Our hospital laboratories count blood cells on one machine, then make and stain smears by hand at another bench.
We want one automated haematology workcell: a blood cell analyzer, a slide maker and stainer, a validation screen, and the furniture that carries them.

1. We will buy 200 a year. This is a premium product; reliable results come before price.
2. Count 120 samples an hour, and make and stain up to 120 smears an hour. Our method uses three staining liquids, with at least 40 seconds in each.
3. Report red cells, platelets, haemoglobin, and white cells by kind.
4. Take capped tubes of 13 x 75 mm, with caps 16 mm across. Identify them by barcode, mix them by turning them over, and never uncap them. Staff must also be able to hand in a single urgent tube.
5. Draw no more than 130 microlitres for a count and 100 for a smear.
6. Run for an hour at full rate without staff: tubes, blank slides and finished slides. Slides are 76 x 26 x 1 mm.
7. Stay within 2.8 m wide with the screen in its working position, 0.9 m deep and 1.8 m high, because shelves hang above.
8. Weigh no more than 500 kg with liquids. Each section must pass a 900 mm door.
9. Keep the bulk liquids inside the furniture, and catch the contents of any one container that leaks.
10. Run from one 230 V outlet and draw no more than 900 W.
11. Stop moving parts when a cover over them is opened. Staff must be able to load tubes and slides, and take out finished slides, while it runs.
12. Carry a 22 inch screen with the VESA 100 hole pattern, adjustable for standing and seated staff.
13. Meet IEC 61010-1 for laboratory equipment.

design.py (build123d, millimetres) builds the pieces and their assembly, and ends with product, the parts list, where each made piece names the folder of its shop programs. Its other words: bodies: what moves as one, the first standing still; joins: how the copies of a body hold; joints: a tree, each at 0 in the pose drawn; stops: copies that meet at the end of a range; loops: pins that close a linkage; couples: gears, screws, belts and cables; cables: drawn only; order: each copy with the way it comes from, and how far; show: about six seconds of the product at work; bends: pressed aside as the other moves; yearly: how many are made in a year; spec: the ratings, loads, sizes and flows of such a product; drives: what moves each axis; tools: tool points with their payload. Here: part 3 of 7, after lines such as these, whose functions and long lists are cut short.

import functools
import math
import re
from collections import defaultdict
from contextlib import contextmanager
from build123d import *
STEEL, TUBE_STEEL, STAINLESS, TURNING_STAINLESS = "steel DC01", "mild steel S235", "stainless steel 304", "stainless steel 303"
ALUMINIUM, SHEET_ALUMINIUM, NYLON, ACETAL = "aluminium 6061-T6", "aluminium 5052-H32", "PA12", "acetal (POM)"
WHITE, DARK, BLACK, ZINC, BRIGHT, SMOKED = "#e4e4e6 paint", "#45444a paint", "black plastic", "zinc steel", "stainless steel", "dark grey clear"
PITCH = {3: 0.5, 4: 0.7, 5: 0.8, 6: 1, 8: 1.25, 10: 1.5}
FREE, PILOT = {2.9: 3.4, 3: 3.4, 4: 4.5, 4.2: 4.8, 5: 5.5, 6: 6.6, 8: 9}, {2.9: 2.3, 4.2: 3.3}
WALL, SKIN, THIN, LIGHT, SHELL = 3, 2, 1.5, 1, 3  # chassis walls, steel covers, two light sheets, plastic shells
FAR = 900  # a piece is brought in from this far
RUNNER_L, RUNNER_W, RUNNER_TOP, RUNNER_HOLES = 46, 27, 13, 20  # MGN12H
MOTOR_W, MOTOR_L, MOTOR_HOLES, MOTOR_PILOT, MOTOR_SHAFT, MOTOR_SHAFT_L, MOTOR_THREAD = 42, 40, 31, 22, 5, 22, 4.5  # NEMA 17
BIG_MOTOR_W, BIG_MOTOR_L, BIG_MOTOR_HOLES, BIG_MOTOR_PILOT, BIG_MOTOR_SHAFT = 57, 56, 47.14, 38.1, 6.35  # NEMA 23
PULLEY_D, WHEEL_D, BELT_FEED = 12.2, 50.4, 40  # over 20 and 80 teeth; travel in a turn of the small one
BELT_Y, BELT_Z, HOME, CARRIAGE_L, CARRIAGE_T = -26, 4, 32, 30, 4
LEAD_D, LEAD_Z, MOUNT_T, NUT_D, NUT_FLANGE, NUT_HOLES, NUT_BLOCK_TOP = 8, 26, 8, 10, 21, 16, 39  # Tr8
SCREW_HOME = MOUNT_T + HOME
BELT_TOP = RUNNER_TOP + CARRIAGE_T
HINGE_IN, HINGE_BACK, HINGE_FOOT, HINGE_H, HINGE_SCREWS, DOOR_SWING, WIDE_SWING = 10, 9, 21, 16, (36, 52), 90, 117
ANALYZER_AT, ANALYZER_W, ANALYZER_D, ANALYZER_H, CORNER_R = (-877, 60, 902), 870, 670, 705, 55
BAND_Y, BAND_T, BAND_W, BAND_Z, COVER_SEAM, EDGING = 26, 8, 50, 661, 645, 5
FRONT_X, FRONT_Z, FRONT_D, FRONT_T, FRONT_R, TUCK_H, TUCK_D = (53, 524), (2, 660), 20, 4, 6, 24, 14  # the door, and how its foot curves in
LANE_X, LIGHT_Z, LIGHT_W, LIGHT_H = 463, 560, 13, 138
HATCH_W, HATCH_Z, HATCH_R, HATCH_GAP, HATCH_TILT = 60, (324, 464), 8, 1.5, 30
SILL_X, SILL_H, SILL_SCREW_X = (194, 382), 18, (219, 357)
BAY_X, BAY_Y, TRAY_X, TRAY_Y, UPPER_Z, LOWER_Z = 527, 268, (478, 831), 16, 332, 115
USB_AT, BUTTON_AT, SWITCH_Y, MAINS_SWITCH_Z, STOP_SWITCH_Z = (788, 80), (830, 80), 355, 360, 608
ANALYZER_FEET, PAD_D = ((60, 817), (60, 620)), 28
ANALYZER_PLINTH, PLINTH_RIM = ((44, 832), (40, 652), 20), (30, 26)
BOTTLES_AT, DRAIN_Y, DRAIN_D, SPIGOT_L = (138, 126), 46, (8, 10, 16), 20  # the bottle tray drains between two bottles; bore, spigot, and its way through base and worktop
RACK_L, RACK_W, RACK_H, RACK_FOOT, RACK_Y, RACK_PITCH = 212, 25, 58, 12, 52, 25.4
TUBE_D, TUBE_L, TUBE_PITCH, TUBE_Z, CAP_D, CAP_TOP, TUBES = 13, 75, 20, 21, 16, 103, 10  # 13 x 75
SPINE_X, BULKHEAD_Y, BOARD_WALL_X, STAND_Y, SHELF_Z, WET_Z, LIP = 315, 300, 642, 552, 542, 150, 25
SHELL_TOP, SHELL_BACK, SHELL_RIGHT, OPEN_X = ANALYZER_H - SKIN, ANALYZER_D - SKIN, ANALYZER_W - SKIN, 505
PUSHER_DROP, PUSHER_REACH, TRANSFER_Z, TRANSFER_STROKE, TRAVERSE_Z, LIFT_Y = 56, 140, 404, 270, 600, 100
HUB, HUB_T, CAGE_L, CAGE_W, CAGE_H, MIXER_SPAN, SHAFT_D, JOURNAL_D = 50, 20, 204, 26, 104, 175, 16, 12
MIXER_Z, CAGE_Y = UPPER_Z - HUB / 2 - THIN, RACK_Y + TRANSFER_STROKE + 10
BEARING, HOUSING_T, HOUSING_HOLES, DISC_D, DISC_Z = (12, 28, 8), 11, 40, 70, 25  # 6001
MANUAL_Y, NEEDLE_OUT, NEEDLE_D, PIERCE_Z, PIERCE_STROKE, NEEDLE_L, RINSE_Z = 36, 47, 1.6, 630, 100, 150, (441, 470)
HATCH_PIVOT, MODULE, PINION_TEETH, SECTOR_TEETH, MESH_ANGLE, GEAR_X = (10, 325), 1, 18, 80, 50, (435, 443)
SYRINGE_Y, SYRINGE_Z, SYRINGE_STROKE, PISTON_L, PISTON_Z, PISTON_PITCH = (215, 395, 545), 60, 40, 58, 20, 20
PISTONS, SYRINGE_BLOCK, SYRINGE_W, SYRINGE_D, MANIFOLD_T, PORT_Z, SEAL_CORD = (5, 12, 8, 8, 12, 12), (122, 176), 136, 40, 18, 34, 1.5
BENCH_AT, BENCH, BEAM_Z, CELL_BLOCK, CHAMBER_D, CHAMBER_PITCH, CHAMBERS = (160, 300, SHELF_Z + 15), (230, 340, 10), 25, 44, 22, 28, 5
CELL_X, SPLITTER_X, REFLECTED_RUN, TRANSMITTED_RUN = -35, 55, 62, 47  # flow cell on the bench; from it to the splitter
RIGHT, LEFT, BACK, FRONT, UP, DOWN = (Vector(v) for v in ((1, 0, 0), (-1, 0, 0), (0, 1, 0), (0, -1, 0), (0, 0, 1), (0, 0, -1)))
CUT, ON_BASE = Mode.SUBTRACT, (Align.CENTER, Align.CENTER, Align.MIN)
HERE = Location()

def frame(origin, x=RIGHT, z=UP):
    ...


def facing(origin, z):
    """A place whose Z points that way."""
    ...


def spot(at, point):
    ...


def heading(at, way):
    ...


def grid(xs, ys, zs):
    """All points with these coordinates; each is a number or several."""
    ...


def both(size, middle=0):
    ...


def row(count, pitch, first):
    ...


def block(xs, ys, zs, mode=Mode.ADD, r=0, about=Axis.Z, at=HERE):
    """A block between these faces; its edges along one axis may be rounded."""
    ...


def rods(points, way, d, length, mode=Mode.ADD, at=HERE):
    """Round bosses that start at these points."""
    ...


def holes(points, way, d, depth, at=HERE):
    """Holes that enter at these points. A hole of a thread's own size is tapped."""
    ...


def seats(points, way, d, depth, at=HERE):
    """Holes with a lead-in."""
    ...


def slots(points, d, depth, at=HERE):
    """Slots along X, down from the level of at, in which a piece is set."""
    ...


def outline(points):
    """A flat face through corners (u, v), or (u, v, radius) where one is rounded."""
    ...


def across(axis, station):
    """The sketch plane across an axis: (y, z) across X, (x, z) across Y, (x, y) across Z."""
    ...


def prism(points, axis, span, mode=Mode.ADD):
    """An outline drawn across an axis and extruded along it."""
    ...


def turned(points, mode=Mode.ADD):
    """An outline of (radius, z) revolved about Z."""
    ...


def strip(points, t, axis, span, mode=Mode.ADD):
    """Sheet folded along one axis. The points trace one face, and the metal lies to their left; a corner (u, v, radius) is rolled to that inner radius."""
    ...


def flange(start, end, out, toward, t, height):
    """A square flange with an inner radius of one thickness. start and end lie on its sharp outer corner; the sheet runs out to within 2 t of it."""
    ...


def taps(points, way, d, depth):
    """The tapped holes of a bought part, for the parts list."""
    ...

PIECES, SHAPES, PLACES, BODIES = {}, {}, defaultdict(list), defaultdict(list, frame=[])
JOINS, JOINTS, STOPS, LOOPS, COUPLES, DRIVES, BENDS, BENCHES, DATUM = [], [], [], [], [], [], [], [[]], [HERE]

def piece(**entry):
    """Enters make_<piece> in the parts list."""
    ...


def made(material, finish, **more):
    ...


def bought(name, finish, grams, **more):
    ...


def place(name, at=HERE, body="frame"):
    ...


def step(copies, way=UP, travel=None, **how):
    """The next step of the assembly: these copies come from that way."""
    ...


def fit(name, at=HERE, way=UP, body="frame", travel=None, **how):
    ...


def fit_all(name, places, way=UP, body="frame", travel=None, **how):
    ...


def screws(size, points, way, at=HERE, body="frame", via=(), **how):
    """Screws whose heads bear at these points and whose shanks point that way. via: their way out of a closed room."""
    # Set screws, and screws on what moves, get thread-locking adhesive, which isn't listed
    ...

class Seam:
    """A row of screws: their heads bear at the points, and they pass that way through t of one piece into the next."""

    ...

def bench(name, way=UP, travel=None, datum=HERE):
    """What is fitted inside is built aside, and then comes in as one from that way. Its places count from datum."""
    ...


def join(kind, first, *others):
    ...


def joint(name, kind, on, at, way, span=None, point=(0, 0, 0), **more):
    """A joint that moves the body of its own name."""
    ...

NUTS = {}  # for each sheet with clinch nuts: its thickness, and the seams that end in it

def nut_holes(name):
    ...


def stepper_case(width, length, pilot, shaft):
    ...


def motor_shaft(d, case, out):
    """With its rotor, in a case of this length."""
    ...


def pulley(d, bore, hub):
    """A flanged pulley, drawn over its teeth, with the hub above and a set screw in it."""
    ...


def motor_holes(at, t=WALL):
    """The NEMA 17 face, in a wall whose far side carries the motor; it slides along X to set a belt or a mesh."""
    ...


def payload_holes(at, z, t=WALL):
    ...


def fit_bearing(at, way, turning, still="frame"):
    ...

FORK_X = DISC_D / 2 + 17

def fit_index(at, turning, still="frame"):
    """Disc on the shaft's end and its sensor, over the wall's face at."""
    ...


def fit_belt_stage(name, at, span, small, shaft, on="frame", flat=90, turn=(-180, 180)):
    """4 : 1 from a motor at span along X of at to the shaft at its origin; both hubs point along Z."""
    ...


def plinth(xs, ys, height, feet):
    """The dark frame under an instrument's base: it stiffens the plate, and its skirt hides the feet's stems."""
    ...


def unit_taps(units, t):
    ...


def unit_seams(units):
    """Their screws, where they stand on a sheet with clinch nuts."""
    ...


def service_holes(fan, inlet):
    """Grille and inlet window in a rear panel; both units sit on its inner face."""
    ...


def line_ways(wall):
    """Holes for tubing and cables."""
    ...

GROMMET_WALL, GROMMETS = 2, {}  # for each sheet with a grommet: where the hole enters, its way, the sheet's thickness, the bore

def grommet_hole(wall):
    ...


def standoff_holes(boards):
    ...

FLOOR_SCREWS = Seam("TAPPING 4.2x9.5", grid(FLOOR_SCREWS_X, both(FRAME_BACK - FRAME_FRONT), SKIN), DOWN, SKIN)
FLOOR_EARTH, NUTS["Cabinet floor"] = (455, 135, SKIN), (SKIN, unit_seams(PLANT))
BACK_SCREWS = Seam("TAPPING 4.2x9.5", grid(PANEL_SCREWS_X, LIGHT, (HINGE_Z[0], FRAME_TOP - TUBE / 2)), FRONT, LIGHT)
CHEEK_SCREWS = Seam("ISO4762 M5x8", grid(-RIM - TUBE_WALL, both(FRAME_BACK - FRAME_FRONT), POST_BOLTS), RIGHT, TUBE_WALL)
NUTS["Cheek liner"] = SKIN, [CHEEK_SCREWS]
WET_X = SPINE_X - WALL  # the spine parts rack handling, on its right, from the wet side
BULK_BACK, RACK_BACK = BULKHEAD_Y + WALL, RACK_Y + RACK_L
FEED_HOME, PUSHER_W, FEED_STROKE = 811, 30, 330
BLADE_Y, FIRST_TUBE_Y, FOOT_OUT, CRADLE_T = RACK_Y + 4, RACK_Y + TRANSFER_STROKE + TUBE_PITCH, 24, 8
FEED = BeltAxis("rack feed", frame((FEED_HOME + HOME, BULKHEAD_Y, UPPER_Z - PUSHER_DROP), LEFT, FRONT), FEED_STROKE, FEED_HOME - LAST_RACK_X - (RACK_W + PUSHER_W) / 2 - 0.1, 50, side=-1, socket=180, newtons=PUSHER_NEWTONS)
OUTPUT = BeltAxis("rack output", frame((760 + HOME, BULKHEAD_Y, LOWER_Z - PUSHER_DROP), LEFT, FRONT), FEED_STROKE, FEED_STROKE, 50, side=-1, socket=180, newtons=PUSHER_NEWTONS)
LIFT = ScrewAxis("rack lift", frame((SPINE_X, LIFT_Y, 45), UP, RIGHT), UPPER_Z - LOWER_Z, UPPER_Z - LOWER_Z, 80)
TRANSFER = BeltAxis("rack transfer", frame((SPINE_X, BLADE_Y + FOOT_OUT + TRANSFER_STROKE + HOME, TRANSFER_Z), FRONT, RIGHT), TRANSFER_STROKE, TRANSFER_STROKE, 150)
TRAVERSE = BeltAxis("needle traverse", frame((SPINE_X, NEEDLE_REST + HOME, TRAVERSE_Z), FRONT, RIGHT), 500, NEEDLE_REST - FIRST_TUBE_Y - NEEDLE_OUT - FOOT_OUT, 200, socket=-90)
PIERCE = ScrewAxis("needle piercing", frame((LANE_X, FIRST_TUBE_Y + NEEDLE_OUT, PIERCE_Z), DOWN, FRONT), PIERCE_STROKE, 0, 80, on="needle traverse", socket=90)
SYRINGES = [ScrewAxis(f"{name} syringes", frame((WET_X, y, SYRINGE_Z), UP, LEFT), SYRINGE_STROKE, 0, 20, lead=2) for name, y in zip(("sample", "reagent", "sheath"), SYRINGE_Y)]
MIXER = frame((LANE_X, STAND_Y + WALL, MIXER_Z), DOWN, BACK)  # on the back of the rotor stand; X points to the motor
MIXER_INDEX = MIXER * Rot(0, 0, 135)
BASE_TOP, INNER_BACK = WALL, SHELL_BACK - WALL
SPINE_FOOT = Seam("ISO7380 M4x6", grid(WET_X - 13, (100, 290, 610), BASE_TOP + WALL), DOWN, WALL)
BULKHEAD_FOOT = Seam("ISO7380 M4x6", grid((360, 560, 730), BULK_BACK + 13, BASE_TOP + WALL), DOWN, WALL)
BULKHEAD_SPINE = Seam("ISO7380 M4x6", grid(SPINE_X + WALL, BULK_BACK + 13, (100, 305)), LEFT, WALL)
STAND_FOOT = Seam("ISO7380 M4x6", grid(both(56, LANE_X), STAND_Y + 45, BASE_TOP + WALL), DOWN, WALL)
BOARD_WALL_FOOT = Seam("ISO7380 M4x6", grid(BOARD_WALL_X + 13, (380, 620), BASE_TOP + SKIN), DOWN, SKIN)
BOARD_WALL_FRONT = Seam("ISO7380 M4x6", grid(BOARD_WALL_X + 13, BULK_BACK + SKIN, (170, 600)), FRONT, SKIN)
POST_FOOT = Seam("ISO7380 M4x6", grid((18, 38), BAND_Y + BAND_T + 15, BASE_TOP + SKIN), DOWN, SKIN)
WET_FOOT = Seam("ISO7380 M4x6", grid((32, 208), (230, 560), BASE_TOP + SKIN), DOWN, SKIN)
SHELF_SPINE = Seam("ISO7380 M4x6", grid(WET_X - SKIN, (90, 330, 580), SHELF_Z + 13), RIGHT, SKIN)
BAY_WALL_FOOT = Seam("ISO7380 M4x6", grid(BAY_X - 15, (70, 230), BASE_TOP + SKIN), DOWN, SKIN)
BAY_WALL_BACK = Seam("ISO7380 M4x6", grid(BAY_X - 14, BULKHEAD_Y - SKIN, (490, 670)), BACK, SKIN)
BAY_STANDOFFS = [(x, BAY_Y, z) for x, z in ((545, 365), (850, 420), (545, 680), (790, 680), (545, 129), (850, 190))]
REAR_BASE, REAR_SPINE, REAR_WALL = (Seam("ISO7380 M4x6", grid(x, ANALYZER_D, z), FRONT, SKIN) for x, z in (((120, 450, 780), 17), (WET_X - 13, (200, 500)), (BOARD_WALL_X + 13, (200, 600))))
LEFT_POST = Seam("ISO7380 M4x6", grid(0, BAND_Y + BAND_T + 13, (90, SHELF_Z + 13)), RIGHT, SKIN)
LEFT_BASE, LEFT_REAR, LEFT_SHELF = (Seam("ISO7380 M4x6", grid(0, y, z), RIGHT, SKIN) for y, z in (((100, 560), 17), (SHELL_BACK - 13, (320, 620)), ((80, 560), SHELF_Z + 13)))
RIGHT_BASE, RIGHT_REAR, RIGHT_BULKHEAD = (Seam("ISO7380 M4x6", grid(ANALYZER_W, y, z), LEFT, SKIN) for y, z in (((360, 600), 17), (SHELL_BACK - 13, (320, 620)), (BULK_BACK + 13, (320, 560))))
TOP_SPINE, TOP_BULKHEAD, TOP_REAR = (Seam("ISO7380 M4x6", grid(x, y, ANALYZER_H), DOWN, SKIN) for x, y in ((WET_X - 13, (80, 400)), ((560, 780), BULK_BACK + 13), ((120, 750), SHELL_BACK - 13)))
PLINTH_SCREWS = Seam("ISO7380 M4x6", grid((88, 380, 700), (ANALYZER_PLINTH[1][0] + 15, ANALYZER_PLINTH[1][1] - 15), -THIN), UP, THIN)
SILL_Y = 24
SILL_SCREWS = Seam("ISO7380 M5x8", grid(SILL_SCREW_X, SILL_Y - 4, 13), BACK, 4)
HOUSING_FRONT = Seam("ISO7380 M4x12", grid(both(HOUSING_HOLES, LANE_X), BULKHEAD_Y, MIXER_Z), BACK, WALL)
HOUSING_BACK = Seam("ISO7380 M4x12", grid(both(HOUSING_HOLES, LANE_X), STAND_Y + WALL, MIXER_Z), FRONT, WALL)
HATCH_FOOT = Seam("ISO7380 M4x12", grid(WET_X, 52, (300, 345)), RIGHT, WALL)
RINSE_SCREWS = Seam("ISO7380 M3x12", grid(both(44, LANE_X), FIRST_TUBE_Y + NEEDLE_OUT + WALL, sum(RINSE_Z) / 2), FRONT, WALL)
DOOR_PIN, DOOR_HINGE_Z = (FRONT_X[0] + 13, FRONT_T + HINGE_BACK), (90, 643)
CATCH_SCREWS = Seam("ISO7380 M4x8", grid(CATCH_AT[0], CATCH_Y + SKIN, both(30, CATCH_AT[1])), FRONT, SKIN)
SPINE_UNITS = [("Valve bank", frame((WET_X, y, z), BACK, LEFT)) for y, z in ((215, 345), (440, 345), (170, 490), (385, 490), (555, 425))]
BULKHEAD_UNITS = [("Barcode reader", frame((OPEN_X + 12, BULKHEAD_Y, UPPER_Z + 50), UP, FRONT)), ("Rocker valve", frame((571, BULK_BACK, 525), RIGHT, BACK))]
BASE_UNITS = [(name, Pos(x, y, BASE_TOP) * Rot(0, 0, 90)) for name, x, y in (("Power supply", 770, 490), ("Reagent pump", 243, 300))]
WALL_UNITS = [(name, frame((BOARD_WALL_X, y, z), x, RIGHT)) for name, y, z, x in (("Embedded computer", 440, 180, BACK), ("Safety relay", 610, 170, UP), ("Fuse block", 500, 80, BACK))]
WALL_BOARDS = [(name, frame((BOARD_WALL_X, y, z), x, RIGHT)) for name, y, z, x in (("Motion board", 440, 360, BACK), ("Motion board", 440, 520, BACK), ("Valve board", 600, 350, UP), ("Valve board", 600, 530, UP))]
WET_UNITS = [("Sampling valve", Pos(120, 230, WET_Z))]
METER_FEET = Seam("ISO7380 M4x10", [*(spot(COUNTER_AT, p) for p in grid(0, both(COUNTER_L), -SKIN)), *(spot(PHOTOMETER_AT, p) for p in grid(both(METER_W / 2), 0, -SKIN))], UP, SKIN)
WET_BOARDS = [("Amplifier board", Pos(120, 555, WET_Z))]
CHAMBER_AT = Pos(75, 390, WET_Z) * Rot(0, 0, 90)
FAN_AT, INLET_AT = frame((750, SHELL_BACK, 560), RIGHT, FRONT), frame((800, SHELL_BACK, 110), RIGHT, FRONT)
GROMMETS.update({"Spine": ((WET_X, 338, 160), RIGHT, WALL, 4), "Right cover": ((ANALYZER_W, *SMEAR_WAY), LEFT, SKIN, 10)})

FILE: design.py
BASE_EARTH, COVER_EARTH, REAR_EARTH = (835, 590, BASE_TOP), facing((SHELL_RIGHT, SWITCH_Y + 60, MAINS_SWITCH_Z), LEFT), facing((790, SHELL_BACK, 180), FRONT)
NUTS.update({"Board wall": (SKIN, [REAR_WALL, *unit_seams(WALL_UNITS)]), "Rear panel": (SKIN, [LEFT_REAR, RIGHT_REAR, TOP_REAR])})

# The right side of the upper tray lies on a beam from the bulkhead, that of the lower one on two legs
PROP_W, PROP_Y, BEAM_H = 20, (60, 220), 70
PROP_X, BEAM_MID = TRAY_X[1] + THIN + PROP_W / 2, UPPER_Z + 9
BEAM_SCREWS = Seam("ISO7380 M5x12", grid(PROP_X, BULK_BACK, both(BEAM_H - 16, BEAM_MID)), FRONT, WALL)
LEG_SCREWS = Seam("ISO7380 M5x12", grid(PROP_X, PROP_Y, 0), UP, WALL)


# ======================================================================== analyzer: chassis


@made(STEEL, ZINC)
def make_analyzer_base():
    x0, x1, y1, t = SKIN, SHELL_RIGHT, SHELL_BACK, WALL
    with BuildPart() as part:
        block((x0 + 2 * t, x1 - 2 * t), (SILL_Y + 12, y1 - 2 * t), (0, t))
        block(SILL_X, (SILL_Y + 2 * t, SILL_Y + 12), (0, t))
        flange((x0, 64, 0), (x0, y1 - 8, 0), LEFT, UP, t, LIP)
        flange((x1, BULK_BACK + 30, 0), (x1, y1 - 8, 0), RIGHT, UP, t, LIP)
        flange((x0 + 8, y1, 0), (x1 - 8, y1, 0), BACK, UP, t, LIP)
        flange((SILL_X[0], SILL_Y, 0), (SILL_X[1], SILL_Y, 0), FRONT, UP, t, 22)
        for x, y in ((x0, 64), (x0, y1 - 4), (x1, BULK_BACK + 30), (x1, y1 - 4)):
            block(both(22, x), (y - 4, y + 4 * (y > 600)), (0, LIP), CUT)  # bend reliefs
        holes(grid(*ANALYZER_FEET, 0), UP, 8, t)
        holes([BASE_EARTH], DOWN, 4, t)
        holes([(BOTTLES_AT[0], BOTTLES_AT[1] + DRAIN_Y, 0)], UP, DRAIN_D[2], t)
        for seam in (SPINE_FOOT, BULKHEAD_FOOT, STAND_FOOT, BOARD_WALL_FOOT, POST_FOOT, WET_FOOT, BAY_WALL_FOOT, REAR_BASE, LEFT_BASE, RIGHT_BASE, SILL_SCREWS, PLINTH_SCREWS):
            seam.tap(t)
        LEG_SCREWS.clear()
        unit_taps(BASE_UNITS, t)
    return part.part


@made(STEEL, "black paint")
def make_analyzer_plinth():
    with BuildPart() as part:
        plinth(*ANALYZER_PLINTH, grid(*ANALYZER_FEET, 0))
        PLINTH_SCREWS.clear()
    return part.part


SYRINGE_SCREWS = Seam("ISO4762 M4x45", grid(sum(SYRINGE_BLOCK) / 2, both(SYRINGE_W - 12), SYRINGE_D), DOWN, SYRINGE_D)


@made(STEEL, ZINC)
def make_spine():
    y0, t = 38, WALL
    with BuildPart() as part:
        block((WET_X, SPINE_X), (y0, INNER_BACK - t), (BASE_TOP + 2 * t, SHELL_TOP - 2 * t))
        flange((SPINE_X, y0, BASE_TOP), (SPINE_X, INNER_BACK - 12, BASE_TOP), DOWN, LEFT, t, LIP)
        flange((SPINE_X, y0, SHELL_TOP), (SPINE_X, INNER_BACK - 26, SHELL_TOP), UP, LEFT, t, LIP)
        flange((SPINE_X, SHELL_BACK, 34), (SPINE_X, SHELL_BACK, TRAVERSE_Z - 30), BACK, LEFT, t, LIP)
        for axis in (LIFT, TRANSFER, TRAVERSE, *SYRINGES):
            axis.drill()
        for axis in SYRINGES:
            holes([(x, y, 0) for x, y, _ in SYRINGE_SCREWS.points], DOWN, 4, t, axis.at)
        for seam in (BULKHEAD_SPINE, SHELF_SPINE, REAR_SPINE, TOP_SPINE):
            seam.tap(t)
        SPINE_FOOT.clear()
        HATCH_FOOT.clear()
        unit_taps(SPINE_UNITS, t)
        line_ways("Spine")
        grommet_hole("Spine")
    return part.part


@made(STEEL, ZINC)
def make_bulkhead():
    """Racks and the needle carriage pass over its low left part."""
    t, x0, x1, z0, z1, sill = WALL, SPINE_X + 2 * WALL, SHELL_RIGHT - 2 * WALL, BASE_TOP + 2 * WALL, SHELL_TOP - 2 * WALL, UPPER_Z - 4
    with BuildPart() as part:
        prism([(x0, z0), (x1 + 5, z0), (x1 + 5, 294), (x1, 294), (x1, z1 - 45), (x1 - 45, z1), (OPEN_X, z1), (OPEN_X, sill, 5), (x0, sill)], "Y", (BULKHEAD_Y, BULK_BACK))
        flange((x0 + 10, BULKHEAD_Y, BASE_TOP), (755, BULKHEAD_Y, BASE_TOP), DOWN, BACK, t, LIP)
        flange((SPINE_X, BULKHEAD_Y, 80), (SPINE_X, BULKHEAD_Y, sill), LEFT, BACK, t, LIP)
        flange((SHELL_RIGHT, BULKHEAD_Y, 300), (SHELL_RIGHT, BULKHEAD_Y, 640), RIGHT, BACK, t, LIP)
        flange((OPEN_X, BULKHEAD_Y, SHELL_TOP), (805, BULKHEAD_Y, SHELL_TOP), UP, BACK, t, LIP)
        FEED.drill()
        OUTPUT.drill()
        holes([(LANE_X, BULKHEAD_Y, MIXER_Z)], BACK, 24, t)
        holes([(x, BULKHEAD_Y, z) for x, _, z in BAY_STANDOFFS], BACK, FREE[4], t)
        for seam in (BULKHEAD_FOOT, BULKHEAD_SPINE, HOUSING_FRONT, BEAM_SCREWS):
            seam.clear()
        for seam in (BOARD_WALL_FRONT, BAY_WALL_BACK, RIGHT_BULKHEAD, TOP_BULKHEAD):
            seam.tap(t)
        unit_taps(BULKHEAD_UNITS, t)
        line_ways("Bulkhead")
    return part.part


@made(STEEL, ZINC)
def make_board_wall():
    t, x = SKIN, BOARD_WALL_X - SKIN
    with BuildPart() as part:
        block((x, BOARD_WALL_X), (BULK_BACK + 2 * t, SHELL_BACK - 2 * t), (BASE_TOP + 2 * t, 640))
        block((x, BOARD_WALL_X), (BULK_BACK, BULK_BACK + 32), (0, 20), CUT)
        block((x, BOARD_WALL_X), (SHELL_BACK - 12, SHELL_BACK), (0, 30), CUT)
        flange((x, BULK_BACK + 32, BASE_TOP), (x, SHELL_BACK - 12, BASE_TOP), DOWN, RIGHT, t, LIP)
        flange((x, BULK_BACK, 20), (x, BULK_BACK, 640), FRONT, RIGHT, t, LIP)
        flange((x, SHELL_BACK, 30), (x, SHELL_BACK, 640), BACK, RIGHT, t, LIP)
        BOARD_WALL_FOOT.clear()
        BOARD_WALL_FRONT.clear()
        nut_holes("Board wall")
        standoff_holes(WALL_BOARDS)
        line_ways("Board wall")
    return part.part


@made(STEEL, WHITE)
def make_rear_panel():
    t, x0, x1 = SKIN, SKIN, SHELL_RIGHT
    with BuildPart() as part:
        prism([(x0 + 2 * t, 0), (x1 - 2 * t, 0), (x1 - 2 * t, SHELL_TOP - 2 * t, CORNER_R - 3 * t), (x0 + 2 * t, SHELL_TOP - 2 * t, CORNER_R - 3 * t)], "Y", (SHELL_BACK, ANALYZER_D))
        flange((x0, ANALYZER_D, 34), (x0, ANALYZER_D, 640), LEFT, FRONT, t, LIP)
        flange((x1, ANALYZER_D, 34), (x1, ANALYZER_D, 640), RIGHT, FRONT, t, LIP)
        flange((65, ANALYZER_D, SHELL_TOP), (805, ANALYZER_D, SHELL_TOP), UP, FRONT, t, LIP)
        for x, _, z in grid((160, 470), 0, row(8, 14, 330)):
            block(both(150, x), (SHELL_BACK, ANALYZER_D), both(5, z), CUT, r=2.4, about=Axis.Y)  # air inlets
        for seam in (REAR_BASE, REAR_SPINE, REAR_WALL):
            seam.clear()
        nut_holes("Rear panel")
        holes([REAR_EARTH.position], BACK, 4, t)
        service_holes(FAN_AT, INLET_AT)
        line_ways("Rear panel")
    return part.part


POST_Y = BAND_Y + BAND_T
NUTS["Door post"] = SKIN, [LEFT_POST]


@made(STEEL, DARK)
def make_door_post():
    """Stands on the base; its side flange is screwed to the left cover, which takes the door's moment."""
    t, ear = SKIN, DOOR_PIN[0] + HINGE_SCREWS[1] + 10
    with BuildPart() as part:
        block((SKIN + 2 * t, 72), (POST_Y, POST_Y + t), (BASE_TOP + 2 * t, 660))
        for z in DOOR_HINGE_Z:
            block((60, ear), (POST_Y, POST_Y + t), both(28, z))
        flange((SKIN, POST_Y, 34), (SKIN, POST_Y, 640), LEFT, BACK, t, LIP)
        flange((9, POST_Y, BASE_TOP), (48, POST_Y, BASE_TOP), DOWN, BACK, t, LIP)
        block((0, 12), (POST_Y, POST_Y + t), (648, 660), CUT)
        POST_FOOT.clear()
        nut_holes("Door post")
        holes(grid([DOOR_PIN[0] + x for x in HINGE_SCREWS], POST_Y, DOOR_HINGE_Z), BACK, FREE[5], t)
    return part.part


BENCH_WAY = -60, 100, 0
BOBBINS = grid(both(BENCH[0] - 30, BENCH_AT[0]), both(BENCH[1] - 30, BENCH_AT[1]), SHELF_Z)
NUTS["Optics shelf"] = SKIN, [LEFT_SHELF, Seam("stud M4x6", BOBBINS, DOWN, 0)]


@made(STEEL, ZINC)
def make_optics_shelf():
    with BuildPart() as part:
        strip([(SKIN, SHELF_Z + LIP - SKIN), (SKIN, SHELF_Z - SKIN), (WET_X, SHELF_Z - SKIN), (WET_X, SHELF_Z + LIP - SKIN)], SKIN, "Y", (60, 600))
        holes([(CELL_X, 0, 0), BENCH_WAY], DOWN, 60, SKIN, Pos(*BENCH_AT[:2], SHELF_Z))
        SHELF_SPINE.clear()
        nut_holes("Optics shelf")
    return part.part


CHAMBER_BLOCK = CHAMBERS * CHAMBER_PITCH + 24, 34, 40
CHAMBER_SCREWS = Seam("ISO4762 M4x45", grid(both(CHAMBER_BLOCK[0] - 14), 0, CHAMBER_BLOCK[2]), DOWN, CHAMBER_BLOCK[2])
CHAMBER_X = row(CHAMBERS, CHAMBER_PITCH, -(CHAMBERS - 1) * CHAMBER_PITCH / 2)
NUTS["Wet shelf"] = SKIN, [*unit_seams(WET_UNITS), Seam(CHAMBER_SCREWS.size, [spot(CHAMBER_AT, p) for p in CHAMBER_SCREWS.points], DOWN, CHAMBER_SCREWS.t)]


@made(STAINLESS, BRIGHT)
def make_wet_shelf():
    with BuildPart() as part:
        strip([(20, BASE_TOP), (45, BASE_TOP), (45, WET_Z - SKIN), (195, WET_Z - SKIN), (195, BASE_TOP), (220, BASE_TOP)], SKIN, "Y", (185, 595))
        WET_FOOT.clear()
        METER_FEET.clear()
        nut_holes("Wet shelf")
        standoff_holes(WET_BOARDS)
        holes(grid(CHAMBER_X, 0, 0), DOWN, 10, SKIN, CHAMBER_AT)
    return part.part


# ======================================================================== analyzer: racks and their movers


def tube_places():
    return row(TUBES, TUBE_PITCH, TUBE_PITCH)


RACK_WALL, RACK_DRAFT = 2, 1


def tapered(sketch, z0, z1, mode=Mode.ADD):
    """A moulded wall or hollow that narrows from z0 to z1."""
    extrude(Plane.XY.offset(z0) * sketch, abs(z1 - z0), dir=UP * (z1 - z0), taper=RACK_DRAFT, mode=mode)


def oblong(xs, ys, *radius):
    return outline([(xs[0], ys[0], *radius), (xs[1], ys[0], *radius), (xs[1], ys[1], *radius), (xs[0], ys[1], *radius)])


RACK_BODY_W, RACK_CELL, RACK_CORNER = 19.4, (TUBE_D + 0.3, TUBE_PITCH - 2.8), 3


def rack_cell():
    """The room for one tube, with a rib before and behind it, and the hollow under its floor."""
    (w, d), top = RACK_CELL, TUBE_Z - RACK_WALL
    with BuildPart() as part:
        with BuildSketch(across("Z", TUBE_Z)):
            RectangleRounded(w, d, 1.5)
            with Locations(*grid(0, both(d), 0)):
                Rectangle(2.4, d - w, mode=CUT)
        extrude(amount=RACK_H - TUBE_Z, taper=-RACK_DRAFT)
        tapered(oblong(both(w + 1), both(d + 0.4)), RACK_FOOT - RACK_WALL, top)
        prism([(-3.4, TUBE_Z + 6), (3.4, TUBE_Z + 6), (4, RACK_H), (-4, RACK_H)], "X", (0, RACK_W / 2))  # shows the barcode
    return part.part


@made("ABS", "white plastic")
def make_rack():
    """Ten cells on a hollow foot, whose round corners and ramps lead it over joints. The transfer blade drops in behind the lip on its nose."""
    w, half = RACK_WALL, RACK_W / 2
    with BuildPart() as part:
        tapered(oblong((-half, half), (0, RACK_L), RACK_CORNER), 0, RACK_FOOT)
        tapered(oblong((-8, 8), (0.5, 2.7)), RACK_FOOT, RACK_FOOT + 10)
        tapered(oblong(both(RACK_BODY_W), (8.3, RACK_L - 0.3)), RACK_FOOT, RACK_H)
        with Locations(*grid(0, tube_places(), 0)):
            add(rack_cell(), mode=CUT)
        tapered(oblong((w - half, half - w), (w, RACK_L - w), RACK_CORNER - w), 0, RACK_FOOT - w, CUT)
        for end, run in ((0, 5), (RACK_L, -5)):
            prism([(end, 0), (end + run, 0), (end, 1)], "X", both(RACK_W), CUT)
        prism([(-5, 0), (5, 0), (4.5, 3), (-4.5, 3)], "Y", (0, RACK_L), CUT)  # clears the screws in a cage
    return part.part


BLOOD_TUBE = "blood tube 13 x 75 with pierceable cap"


@bought(BLOOD_TUBE, "#d9d2d4 plastic", 7, material="PET", prop=True)
def make_blood_tube():
    r = TUBE_D / 2
    with BuildPart() as part:
        turned([(0, 0), (r, 0, r - 2), (r, TUBE_L), (r - 1, TUBE_L), (r - 1, 1.5, r - 3), (0, 1.5)])
    return part.part


@bought(BLOOD_TUBE, "#6a2a96 plastic", 2, material="HDPE", prop=True)
def make_tube_cap():
    """Drawn with the hole that the needle makes."""
    top = CAP_TOP - TUBE_Z
    with BuildPart() as part:
        turned([(TUBE_D / 2, top - 21), (CAP_D / 2, top - 21), (CAP_D / 2, top - 3), (CAP_D / 2 - 1.5, top), (1.5, top), (1.5, TUBE_L), (TUBE_D / 2, TUBE_L)])
    return part.part


def fit_rack(at, body, way, seat=None):
    with bench(f"rack {len(PLACES['Rack']) + 1}", way):
        rack = fit("Rack", at, UP, body)
        for y in tube_places():
            tube, _ = step([place(name, at * Pos(0, y, TUBE_Z), body) for name in ("Blood tube", "Tube cap")], UP, 80)
            join("rests", tube, rack)
    if seat:
        join("rests", rack, seat)
    return rack


@made(STAINLESS, BRIGHT)
def make_pusher():
    """Drawn on its carriage: a flat finger that reaches over the tray's floor."""
    with BuildPart() as part:
        strip([(15, BELT_TOP + WALL), (-PUSHER_DROP - 2, BELT_TOP + WALL), (-PUSHER_DROP - 2, BULKHEAD_Y - PUSHER_REACH)], WALL, "X", both(PUSHER_W))
        payload_holes(HERE, BELT_TOP)
    return part.part


CRADLE_SCREWS = Seam("ISO7380 M3x10", grid(LANE_X, both(30, LIFT_Y), UPPER_Z - CRADLE_T - WALL), UP, WALL)


@made(STEEL, ZINC)
def make_lift_arm():
    x, top = SPINE_X + NUT_BLOCK_TOP, UPPER_Z - CRADLE_T
    with BuildPart() as part:
        strip([(LANE_X + 10, top), (x, top), (x, LIFT.carriage.position.Z - 16)], WALL, "Y", both(70, LIFT_Y))
        payload_holes(LIFT.carriage, NUT_BLOCK_TOP)
        CRADLE_SCREWS.clear()
    return part.part


@made(ACETAL, BLACK)
def make_cradle():
    """The fence stops short of the output pusher."""
    left = LANE_X - RACK_W / 2 - 0.5
    with BuildPart() as part:
        block((left - 4, LANE_X + RACK_W / 2 + 0.5), (RACK_Y - 2, RACK_BACK), (UPPER_Z - CRADLE_T, UPPER_Z))
        block((left - 4, left), (RACK_Y - 2, PUSHER_REACH - 4), (UPPER_Z, UPPER_Z + 6))
        holes([Vector(p) + UP * WALL for p in CRADLE_SCREWS.points], UP, 3, CRADLE_T)
    return part.part


@made(STEEL, ZINC)
def make_transfer_blade():
    x, left, right = SPINE_X + BELT_TOP, LANE_X - 12, LANE_X + 12
    with BuildPart() as part:
        strip([(x, BLADE_Y + FOOT_OUT + 16), (x, BLADE_Y), (right, BLADE_Y)], WALL, "Z", both(30, TRANSFER_Z))
        block((left, right), (BLADE_Y, BLADE_Y + WALL), (UPPER_Z + RACK_FOOT + 3, TRANSFER_Z))
        payload_holes(TRANSFER.carriage, BELT_TOP)
    return part.part


# ======================================================================== analyzer: four-faced mixer, drawn along Z from the bulkhead's back

ROTOR = frame((LANE_X, BULK_BACK, MIXER_Z), LEFT, BACK)  # Y points up
ROTOR_L, CAGE_START = STAND_Y - BULK_BACK, CAGE_Y - BULK_BACK
HUB_Z = [FIRST_TUBE_Y - BULK_BACK + k * TUBE_PITCH for k in (1, TUBES - 2)]
WHEEL_FLAT_Z = ROTOR_L + WALL + BELT_Z + 11
CAGE_SCREWS = Seam("ISO7380 M4x8", grid(0, HUB / 2 + THIN, HUB_Z), FRONT, THIN)
MIXER_SHAFT = [(0, -2), (JOURNAL_D / 2 - 0.5, -2), (JOURNAL_D / 2, -1.5), (JOURNAL_D / 2, BEARING[2]), (SHAFT_D / 2, BEARING[2]), (SHAFT_D / 2, ROTOR_L - BEARING[2] - 0.2),
               (JOURNAL_D / 2, ROTOR_L - BEARING[2] - 0.2), (JOURNAL_D / 2, ROTOR_L + WALL + DISC_Z - 0.5), (JOURNAL_D / 2 - 0.5, ROTOR_L + WALL + DISC_Z), (0, ROTOR_L + WALL + DISC_Z)]


@made(TURNING_STAINLESS, BRIGHT)
def make_mixer_shaft():
    with BuildPart() as part:
        turned(MIXER_SHAFT)
        holes([(0, 0, MIXER_SHAFT[-1][1])], DOWN, 5, 14)
        for z in HUB_Z:
            block(both(20), (SHAFT_D / 2 - 1, 20), both(10, z), CUT)  # flats for the set screws
        block(both(20), (JOURNAL_D / 2 - 0.5, 20), both(8, WHEEL_FLAT_Z), CUT)
    return part.part


@made(ALUMINIUM, "aluminium")
def make_rotor_hub():
    with BuildPart() as part:
        block(both(HUB), both(HUB), both(HUB_T))
        chamfer(part.edges().filter_by(Axis.Z), 7)
        for way in (UP, DOWN):
            seats([way * -HUB_T / 2], way, SHAFT_D + 0.05, HUB_T)
        for way in (RIGHT, LEFT, BACK):
            holes([way * -HUB / 2], way, 4, 11)
        holes([(0, HUB / 2, 0)], FRONT, 4, HUB / 2)
    return part.part


CAGE_FLOOR, CAGE_SIDE, PLUNGER_D = HUB / 2 + THIN, CAGE_W / 2 + 1.2, 6
PLUNGER_AT = CAGE_FLOOR + 6.5, CAGE_START + CAGE_L / 2


@bought("press-in spring plunger 6 x 7, stainless, 6 to 12 N", BRIGHT, 1)
def make_rack_plunger():
    """Drawn with its ball pressed in by half of its travel of 1.6, as a rack holds it."""
    with BuildPart() as part:
        turned([(0, -6), (PLUNGER_D / 2 + 0.02, -6), (PLUNGER_D / 2 + 0.02, 0), (3.25, 0), (3.25, 1), (1.8, 1), (0.7, 1.8), (0, 1.8)])
    return part.part


@made(STAINLESS, BRIGHT)
def make_rack_cage():
    """Holds a rack by its foot and its caps, centred between two plungers; the holes pass the needle and strip the tube off it."""
    floor, roof, side = CAGE_FLOOR, CAGE_FLOOR + CAGE_H, CAGE_SIDE
    with BuildPart() as part:
        strip([(side, floor + 15), (side, floor), (-side, floor), (-side, roof), (side - 4, roof), (side - 4, roof - 10)], THIN, "Z", (CAGE_START, CAGE_START + CAGE_L))
        holes(grid(0, roof, row(TUBES, TUBE_PITCH, FIRST_TUBE_Y - BULK_BACK)), BACK, 6.5, THIN)
        for z in row(3, 62, CAGE_START + 40):
            block((-side - THIN, -side), (floor + 22, roof - 18), both(48, z), CUT, r=8, about=Axis.X)
        holes([(-side - THIN, *PLUNGER_AT)], RIGHT, PLUNGER_D, 2 * (side + THIN))
        CAGE_SCREWS.clear()
    return part.part


@made(ALUMINIUM, "aluminium")
def make_bearing_housing():
    """The wall closes its seat, so the outer ring is held both ways."""
    with BuildPart() as part:
        block(both(HOUSING_HOLES + 12), both(38), (0, HOUSING_T), r=6)
        seats([(0, 0, 0)], UP, BEARING[1], BEARING[2])
        holes([(0, 0, 0)], UP, 24, HOUSING_T)
        holes(grid(both(HOUSING_HOLES), 0, 0), UP, 4, HOUSING_T)
    return part.part


BIG_STEPPER, BIG_MOTOR_TAPS = "stepper motor NEMA 23, 24 V 1.5 A, 1.2 N m", grid(both(BIG_MOTOR_HOLES), both(BIG_MOTOR_HOLES), 0)


@bought(BIG_STEPPER, BLACK, 580, threads=taps(BIG_MOTOR_TAPS, DOWN, 4, 6))
def make_big_stepper():
    with BuildPart() as part:
        add(stepper_case(BIG_MOTOR_W, BIG_MOTOR_L, BIG_MOTOR_PILOT, BIG_MOTOR_SHAFT))
        holes(BIG_MOTOR_TAPS, DOWN, 4, 6)
    return part.part


@bought(BIG_STEPPER, BRIGHT, 120)
def make_big_stepper_shaft():
    with BuildPart() as part:
        motor_shaft(BIG_MOTOR_SHAFT, BIG_MOTOR_L, MOTOR_SHAFT_L)
        block((2.7, 4), both(7), (6, MOTOR_SHAFT_L), CUT)
    return part.part


@bought("timing pulley GT2, 20 teeth, bore 6.35", "aluminium", 6, threads=taps([(8, 0, 11)], LEFT, 3, 4.8))
def make_big_bore_pulley():
    return pulley(PULLEY_D, BIG_MOTOR_SHAFT, 16)


@made(STEEL, ZINC)
def make_rotor_stand():
    t, (x0, x1) = WALL, both(112, LANE_X)
    with BuildPart() as part:
        block((x0 + 2 * t, x1 - 2 * t), (STAND_Y, STAND_Y + t), (BASE_TOP + 2 * t, MIXER_Z + 52))
        flange((x0 + 9, STAND_Y, BASE_TOP), (x1 - 9, STAND_Y, BASE_TOP), DOWN, BACK, t, 58)
        for x, out in ((x0, LEFT), (x1, RIGHT)):
            flange((x, STAND_Y, BASE_TOP + 9), (x, STAND_Y, MIXER_Z - 20), out, BACK, t, LIP)
        holes([(0, 0, 0)], DOWN, 24, t, MIXER)
        slots([(MIXER_SPAN, 0, 0)], BIG_MOTOR_PILOT + 0.4, t, MIXER)
        slots(BIG_MOTOR_TAPS, FREE[4], t, MIXER * Pos(MIXER_SPAN, 0, 0))
        holes([(FORK_X, 0, 0)], DOWN, 3, t, MIXER_INDEX)
        STAND_FOOT.clear()
        HOUSING_BACK.clear()
    return part.part

def fit_mixer():
    motor, far = MIXER * Pos(MIXER_SPAN, 0, 0), ROTOR * Pos(0, 0, ROTOR_L) * Rot(0, 180, 0)
    with bench("mixer", [BACK * 30, UP * FAR]):
        fit("Mixer shaft", ROTOR, BACK, "mixer")
        for z, way in zip(HUB_Z, (FRONT, BACK)):
            fit("Rotor hub", ROTOR * Pos(0, 0, z), way, "mixer")
        screws("ISO4026 M4x6", grid(0, SHAFT_D / 2 + 5, HUB_Z), FRONT, ROTOR, "mixer")
        for k in range(4):
            at = ROTOR * Rot(0, 0, 90 * k)
            with bench(f"cage {k + 1}", heading(at, BACK)):
                cage = fit("Rack cage", at, UP, "mixer")
                for way in (LEFT, RIGHT):
                    join("press", cage, fit("Rack plunger", at * facing((-way.X * CAGE_SIDE, *PLUNGER_AT), way), [heading(at, way) * 8, BACK * 200], "mixer"))
            CAGE_SCREWS.fit(at, "mixer")
            if k == 0:
                loaded = cage
        fit_rack(Pos(LANE_X, RACK_Y + TRANSFER_STROKE, UPPER_Z), "mixer", BACK, loaded)
        for at, way in ((ROTOR, FRONT), (far, BACK)):
            fit("Bearing housing", at, way)
            fit_bearing(at, way, "mixer")
        fit("Rotor stand", HERE, BACK)
        HOUSING_BACK.fit()
        case, shaft = step([place("Big stepper", motor * Pos(0, 0, -WALL) * Rot(0, 0, 180)), place("Big stepper shaft", motor * Pos(0, 0, -WALL), "mixer motor")], FRONT)
        screws("ISO7380 M4x8", BIG_MOTOR_TAPS, DOWN, motor)
        fit_belt_stage("mixer", MIXER, MIXER_SPAN, "Big bore pulley", 2.7, flat=180)
        fit_index(MIXER_INDEX, "mixer")
        screws("ISO7380 M5x10", [(0, 0, DISC_Z + THIN)], DOWN, MIXER, "mixer")
    STAND_FOOT.fit()
    HOUSING_FRONT.fit()
    DRIVES.append({"joint": "mixer", "by": [case, shaft], "rated": 3, "peak": 4.5, "speed": 120})


# ======================================================================== analyzer: needle carriage


NEEDLE_LINE_AT = LANE_X + 29, FIRST_TUBE_Y + NEEDLE_OUT, 566  # the needle's line passes through the frame here, level with the middle of its stroke
GROMMETS["Needle frame"] = NEEDLE_LINE_AT, BACK, WALL, 4


@made(STAINLESS, BRIGHT)
def make_needle_frame():
    x, y, (z0, z1) = SPINE_X + BELT_TOP, FIRST_TUBE_Y + NEEDLE_OUT, both(44, TRAVERSE_Z)
    with BuildPart() as part:
        strip([(x, y + FOOT_OUT + 16), (x, y), (x + 20, y)], WALL, "Z", (z0, z1))
        prism([(x + 15, z0), (LANE_X - 29, RINSE_Z[0] + 40), (LANE_X - 29, RINSE_Z[0], 3), (LANE_X + 38, RINSE_Z[0], 3), (LANE_X + 38, PIERCE_Z + 6, 3), (LANE_X - 29, PIERCE_Z + 6), (x + 15, z1)], "Y", (y, y + WALL))
        payload_holes(TRAVERSE.carriage, BELT_TOP)
        PIERCE.drill()
        RINSE_SCREWS.clear()
        grommet_hole("Needle frame")
    return part.part


HOLDER_T = 14


@made(ALUMINIUM, "aluminium")
def make_needle_holder():
    """Drawn on its nut block; a set screw clamps the needle."""
    with BuildPart() as part:
        block(both(CARRIAGE_L + 2), both(RUNNER_W + 1), (NUT_BLOCK_TOP, NUT_BLOCK_TOP + WALL))
        block(both(16), both(10), (NUT_BLOCK_TOP, NUT_BLOCK_TOP + HOLDER_T))
        payload_holes(HERE, NUT_BLOCK_TOP)
        holes([(-8, 0, NEEDLE_OUT)], RIGHT, NEEDLE_D + 0.05, 16)
        holes([(0, 0, NUT_BLOCK_TOP + HOLDER_T)], DOWN, 3, NUT_BLOCK_TOP + HOLDER_T - NEEDLE_OUT)
    return part.part


NEEDLE_BORE, NEEDLE_BEVEL = 0.6, 20  # the sampling needle holds 42 microlitres, the drop needle 23


def needle(length, bevelled):
    with BuildPart() as part:
        rods([(0, 0, 0)], UP, NEEDLE_D, length)
        holes([(0, 0, 0)], UP, NEEDLE_BORE, length)
        if bevelled:
            prism([(-NEEDLE_D / 2, 0), (NEEDLE_D, 0), (NEEDLE_D, 1.5 * NEEDLE_D / math.tan(math.radians(NEEDLE_BEVEL)))], "Y", both(2 * NEEDLE_D), CUT)
    return part.part


@made("stainless steel 316", BRIGHT)
def make_sampling_needle():
    return needle(NEEDLE_L, True)


COLLAR = [(0, 0), (2.5, 0), (2.5, 4), (0, 4)]


@made("stainless steel 316", BRIGHT)
def make_needle_collar():
    """Brazed on the sampling needle, it bears under the holder and takes the thrust of piercing."""
    with BuildPart() as part:
        turned(COLLAR)
        holes([(0, 0, 0)], UP, NEEDLE_D + 0.05, COLLAR[2][1])
    return part.part


def fit_needle(axis, name, length, pierces=False):
    at = lambda x: axis.carriage * frame((x, 0, NEEDLE_OUT), UP, LEFT)
    axis.fit_payload("Needle holder", axis.carriage)
    if pierces:
        with bench("piercer", DOWN, length):
            join("braze", fit(name, at(length - 17), UP, axis.name), fit("Needle collar", at(8 + COLLAR[2][1]), UP, axis.name))
    else:
        fit(name, at(length - 17), DOWN, axis.name, length)
    screws("ISO4026 M3x5", [(0, 0, NEEDLE_OUT + NEEDLE_D / 2 + 5)], DOWN, axis.carriage, axis.name)


RINSE_PORTS, NEEDLE_SEAL_AT = grid(LANE_X - 29, FIRST_TUBE_Y, (RINSE_Z[0] + 6, RINSE_Z[1] - 11)), (LANE_X, FIRST_TUBE_Y, RINSE_Z[1])


@bought("sliding seal fitting M5 for a tube of 1.6, PEEK with an FKM O-ring", "#cdbf9e plastic", 0.4, threads=[{"male": True, "d": 5, "pitch": PITCH[5], "from": [0, 0, 0], "to": [0, 0, -4]}])
def make_needle_seal():
    with BuildPart() as part:
        turned([(NEEDLE_D / 2 + 0.03, -4), (2.5, -4), (2.5, 0), (4, 0), (4, 2.5), (NEEDLE_D / 2 + 0.03, 2.5)])
    return part.part


@made(ACETAL, "#cdbf9e plastic")
def make_rinse_block():
    """Guides the needle; diluent enters by the upper port, under the seal, and the waste pump draws it off by the lower."""
    y = FIRST_TUBE_Y + NEEDLE_OUT
    with BuildPart() as part:
        block(both(58, LANE_X), (FIRST_TUBE_Y - 8, y), RINSE_Z)
        block(both(32, LANE_X), (y - 16, y + 10), RINSE_Z, CUT, r=4)
        holes([(LANE_X, FIRST_TUBE_Y, RINSE_Z[0])], UP, 2.2, RINSE_Z[1] - RINSE_Z[0])
        holes(RINSE_PORTS, RIGHT, 2.5, 29)
        holes(RINSE_PORTS, RIGHT, 5, 8)
        holes([NEEDLE_SEAL_AT], DOWN, 5, 7)
        RINSE_SCREWS.tap(13)
    return part.part


# ======================================================================== analyzer: hatch and manual tube holder

MESH = Vector(0, math.cos(math.radians(MESH_ANGLE)), math.sin(math.radians(MESH_ANGLE)))
PIVOT = Vector(0, *HATCH_PIVOT)
PINION_AT = PIVOT + MESH * (MODULE * (PINION_TEETH + SECTOR_TEETH) / 2)
HATCH_X, HATCH_MOTOR_X, PIN_D, CUP_Z, BACKLASH = both(HATCH_W, LANE_X), 426, 4, (346, 408), 0.15
HATCH_MOTOR = frame(PINION_AT + RIGHT * HATCH_MOTOR_X, BACK, RIGHT)


def gear_outline(teeth, shown):
    """Involute teeth of 20 degrees, the first on +X; fewer than all make a sector."""
    pitch = MODULE * teeth / 2
    base, root, tip = pitch * math.cos(math.radians(20)), pitch - 1.25 * MODULE, pitch + MODULE
    involute = lambda r: math.tan(a := math.acos(base / r)) - a
    half = lambda r: (math.pi * MODULE / 2 - BACKLASH) / (2 * pitch) + involute(pitch) - involute(max(r, base))
    polar = lambda r, a: (r * math.cos(a), r * math.sin(a))
    radii, pace = (max(root, base), pitch, tip), 2 * math.pi / teeth
    with BuildSketch() as sketch:
        with BuildLine():
            for a in (k * pace for k in shown):
                for side in (-1, 1):
                    ThreePointArc(*(polar(r, a + side * half(r)) for r in radii))
                    if root < base:
                        Line(polar(root, a + side * half(base)), polar(base, a + side * half(base)))
                    ThreePointArc(polar(root, a + side * half(root)), polar(root, a + side * (half(root) + pace / 2) / 2), polar(root, a + side * pace / 2))
                ThreePointArc(polar(tip, a - half(tip)), polar(tip, a), polar(tip, a + half(tip)))
            if len(shown) < teeth:
                Polyline(polar(root, (shown[0] - 0.5) * pace), (0, 0), polar(root, (shown[-1] + 0.5) * pace))
        make_face()
    return sketch.sketch


PINION_HUB, PINION_L = 14, 15


@made("brass C360", "brass")
def make_hatch_pinion():
    with BuildPart() as part:
        extrude(gear_outline(PINION_TEETH, range(PINION_TEETH)), GEAR_X[1] - GEAR_X[0], dir=UP)
        rods([(0, 0, 0)], UP, PINION_HUB, PINION_L)
        holes([(0, 0, 0)], UP, MOTOR_SHAFT + 0.02, PINION_L)
        holes([(PINION_HUB / 2, 0, 11)], LEFT, 3, PINION_HUB / 2)
    return part.part


@made(NYLON, WHITE)
def make_hatch():
    """Tips out with the tube cup on its back."""
    with BuildPart() as part:
        block(HATCH_X, (0, FRONT_T), HATCH_Z, r=HATCH_R, about=Axis.Y)
        rods([PIVOT + RIGHT * HATCH_X[0]], RIGHT, 10, HATCH_W)
        block((HATCH_X[0] + 6, HATCH_X[1] - 6), (FRONT_T - 1, PIVOT.Y + 2), (PIVOT.Z + 1, PIVOT.Z + 14))
        block(both(4, LANE_X), (FRONT_T - 1, MANUAL_Y - 8), CUP_Z)
        rods([(LANE_X, MANUAL_Y, CUP_Z[0])], UP, 20, CUP_Z[1] - CUP_Z[0])
        holes([(LANE_X, MANUAL_Y, UPPER_Z + TUBE_Z)], UP, TUBE_D + 0.6, TUBE_L)
        extrude(Plane(PIVOT + RIGHT * (GEAR_X[0] + 1), MESH, RIGHT) * gear_outline(SECTOR_TEETH, range(-8, 3)), 6, dir=RIGHT)
        holes([PIVOT + RIGHT * HATCH_X[0]], RIGHT, PIN_D + 0.3, HATCH_W)
    return part.part


HATCH_INSERTS = [Vector(p) + RIGHT * WALL for p in HATCH_FOOT.points]
HATCH_EARS = (HATCH_MOTOR_X, HATCH_X[0] - 0.4), (HATCH_X[1] + 0.4, HATCH_X[1] + 7)


@made(NYLON, BLACK)
def make_hatch_frame():
    """The cup sits on its heel when the needle pierces"""
    beam = (PIVOT.Z - 30, PIVOT.Z - 12)
    with BuildPart() as part:
        block((SPINE_X, SPINE_X + 12), (38, 64), (290, 355), r=4, about=Axis.X)
        prism([(SPINE_X, beam[0]), (HATCH_MOTOR_X, beam[0]), (HATCH_MOTOR_X, beam[1] + 8), (SPINE_X, 338)], "Y", (38, 46))
        block((HATCH_MOTOR_X - 40, HATCH_EARS[1][1]), (22, 46), beam, r=3, about=Axis.X)
        block((HATCH_MOTOR_X - 34, HATCH_EARS[1][1] - 6), (22, 38), (beam[0] + 4, beam[1] - 4), CUT)
        for xs in HATCH_EARS:
            prism([(PIVOT.Y - 5, PIVOT.Z + 5.5, 4.9), (PIVOT.Y - 5, PIVOT.Z - 8), (22, beam[0] + 4), (46, beam[0] + 4), (46, PIVOT.Z + 5.5)], "X", xs)
        block((HATCH_MOTOR_X, HATCH_MOTOR_X + 4), (PINION_AT.Y - 22, PINION_AT.Y + 22), (PIVOT.Z + 2, PINION_AT.Z + 21), r=3, about=Axis.X)
        block(both(14, LANE_X), (MANUAL_Y - 4, MANUAL_Y + 8), (beam[1], CUP_Z[0]))
        motor_holes(HATCH_MOTOR * Pos(0, 0, 4), 4)
        holes([PIVOT + RIGHT * HATCH_MOTOR_X], RIGHT, PIN_D + 0.2, 80)
        holes(HATCH_INSERTS, RIGHT, 5, 12)
    return part.part


@piece(bought="INSERT M4x8", finish="brass")
def make_threaded_insert():
    with BuildPart() as part:
        turned([(2, 0), (2.5, 0), (2.5, -8), (2, -8)])
    return part.part


PIN_SPAN, CLIP_GROOVE = HATCH_EARS[1][1] - HATCH_EARS[0][0] + 0.2, (3.2, 0.7)  # DIN 6799
HATCH_PIN = [(0, -3), (PIN_D / 2 - 0.4, -3), (PIN_D / 2, -2.6), (PIN_D / 2, PIN_SPAN + 2.6), (PIN_D / 2 - 0.4, PIN_SPAN + 3), (0, PIN_SPAN + 3)]
PIN_GROOVES = (-CLIP_GROOVE[1], 0), (PIN_SPAN, PIN_SPAN + CLIP_GROOVE[1])


@made(TURNING_STAINLESS, BRIGHT)
def make_hatch_pin():
    with BuildPart() as part:
        turned(HATCH_PIN)
        for z0, z1 in PIN_GROOVES:
            turned([(CLIP_GROOVE[0] / 2, z0), (PIN_D, z0), (PIN_D, z1), (CLIP_GROOVE[0] / 2, z1)], CUT)
    return part.part


@piece(bought="DIN6799 3.2", finish=BRIGHT)
def make_pin_clip():
    with BuildPart() as part:
        turned([(CLIP_GROOVE[0] / 2, 0), (3.5, 0), (3.5, 0.6), (CLIP_GROOVE[0] / 2, 0.6)])
        block((0, 4), both(2.75), (0, 0.6), CUT)
    return part.part


def fit_hatch():
    name, rotor = "manual holder", "manual holder motor"
    gap_on_line = HATCH_MOTOR * Rot(0, 0, MESH_ANGLE + 180 / PINION_TEETH)
    with bench("manual station", FRONT):
        holder = fit("Hatch frame")
        join("press", holder, *fit_all("Threaded insert", [facing(p, LEFT) for p in HATCH_INSERTS], LEFT, travel=12))
        hatch = fit("Hatch", HERE, FRONT, name)
        at = facing(PIVOT + RIGHT * (HATCH_MOTOR_X - 0.1), RIGHT)
        join("snap", fit("Hatch pin", at, RIGHT), *fit_all("Pin clip", [at * Pos(0, 0, z + 0.05) for z, _ in PIN_GROOVES], FRONT, travel=20))
        with bench("hatch drive", LEFT, 30):
            case, shaft = step([place("Stepper", HATCH_MOTOR * Rot(0, 0, 180)), place("Stepper shaft", gap_on_line, rotor)])
            at = gap_on_line * Pos(0, 0, GEAR_X[0] - HATCH_MOTOR_X)
            pinion = fit("Hatch pinion", at, RIGHT, rotor)
            screws("ISO4026 M3x5", [(7, 0, 11)], LEFT, at, rotor)
        screws("ISO7380 M3x8", grid(both(MOTOR_HOLES), both(MOTOR_HOLES), 4)[1:], DOWN, HATCH_MOTOR)
    HATCH_FOOT.fit()
    joint(name, "hinge", "frame", Pos(PIVOT + RIGHT * LANE_X), RIGHT, (0, HATCH_TILT))
    joint(rotor, "hinge", "frame", HATCH_MOTOR, UP)
    COUPLES.append({"follows": rotor, "drive": name, "ratio": -SECTOR_TEETH / PINION_TEETH, "between": [pinion, hatch]})
    DRIVES.append({"joint": name, "by": [case, shaft], "rated": 0.8, "peak": 1.8, "speed": 30})


# ======================================================================== analyzer: syringe blocks, drawn on their axis

PISTON_Y = row(len(PISTONS), PISTON_PITCH, -(len(PISTONS) - 1) * PISTON_PITCH / 2)
PISTON_FOOT = SCREW_HOME + 33
PISTON_SCREWS = Seam("ISO7380 M3x8", grid(PISTON_FOOT - WALL, PISTON_Y, PISTON_Z), RIGHT, WALL)
GLAND_SCREWS = Seam("ISO7380 M3x10", grid(SYRINGE_BLOCK[0] - SKIN, (-60, 0, 60), (33,)), RIGHT, SKIN)
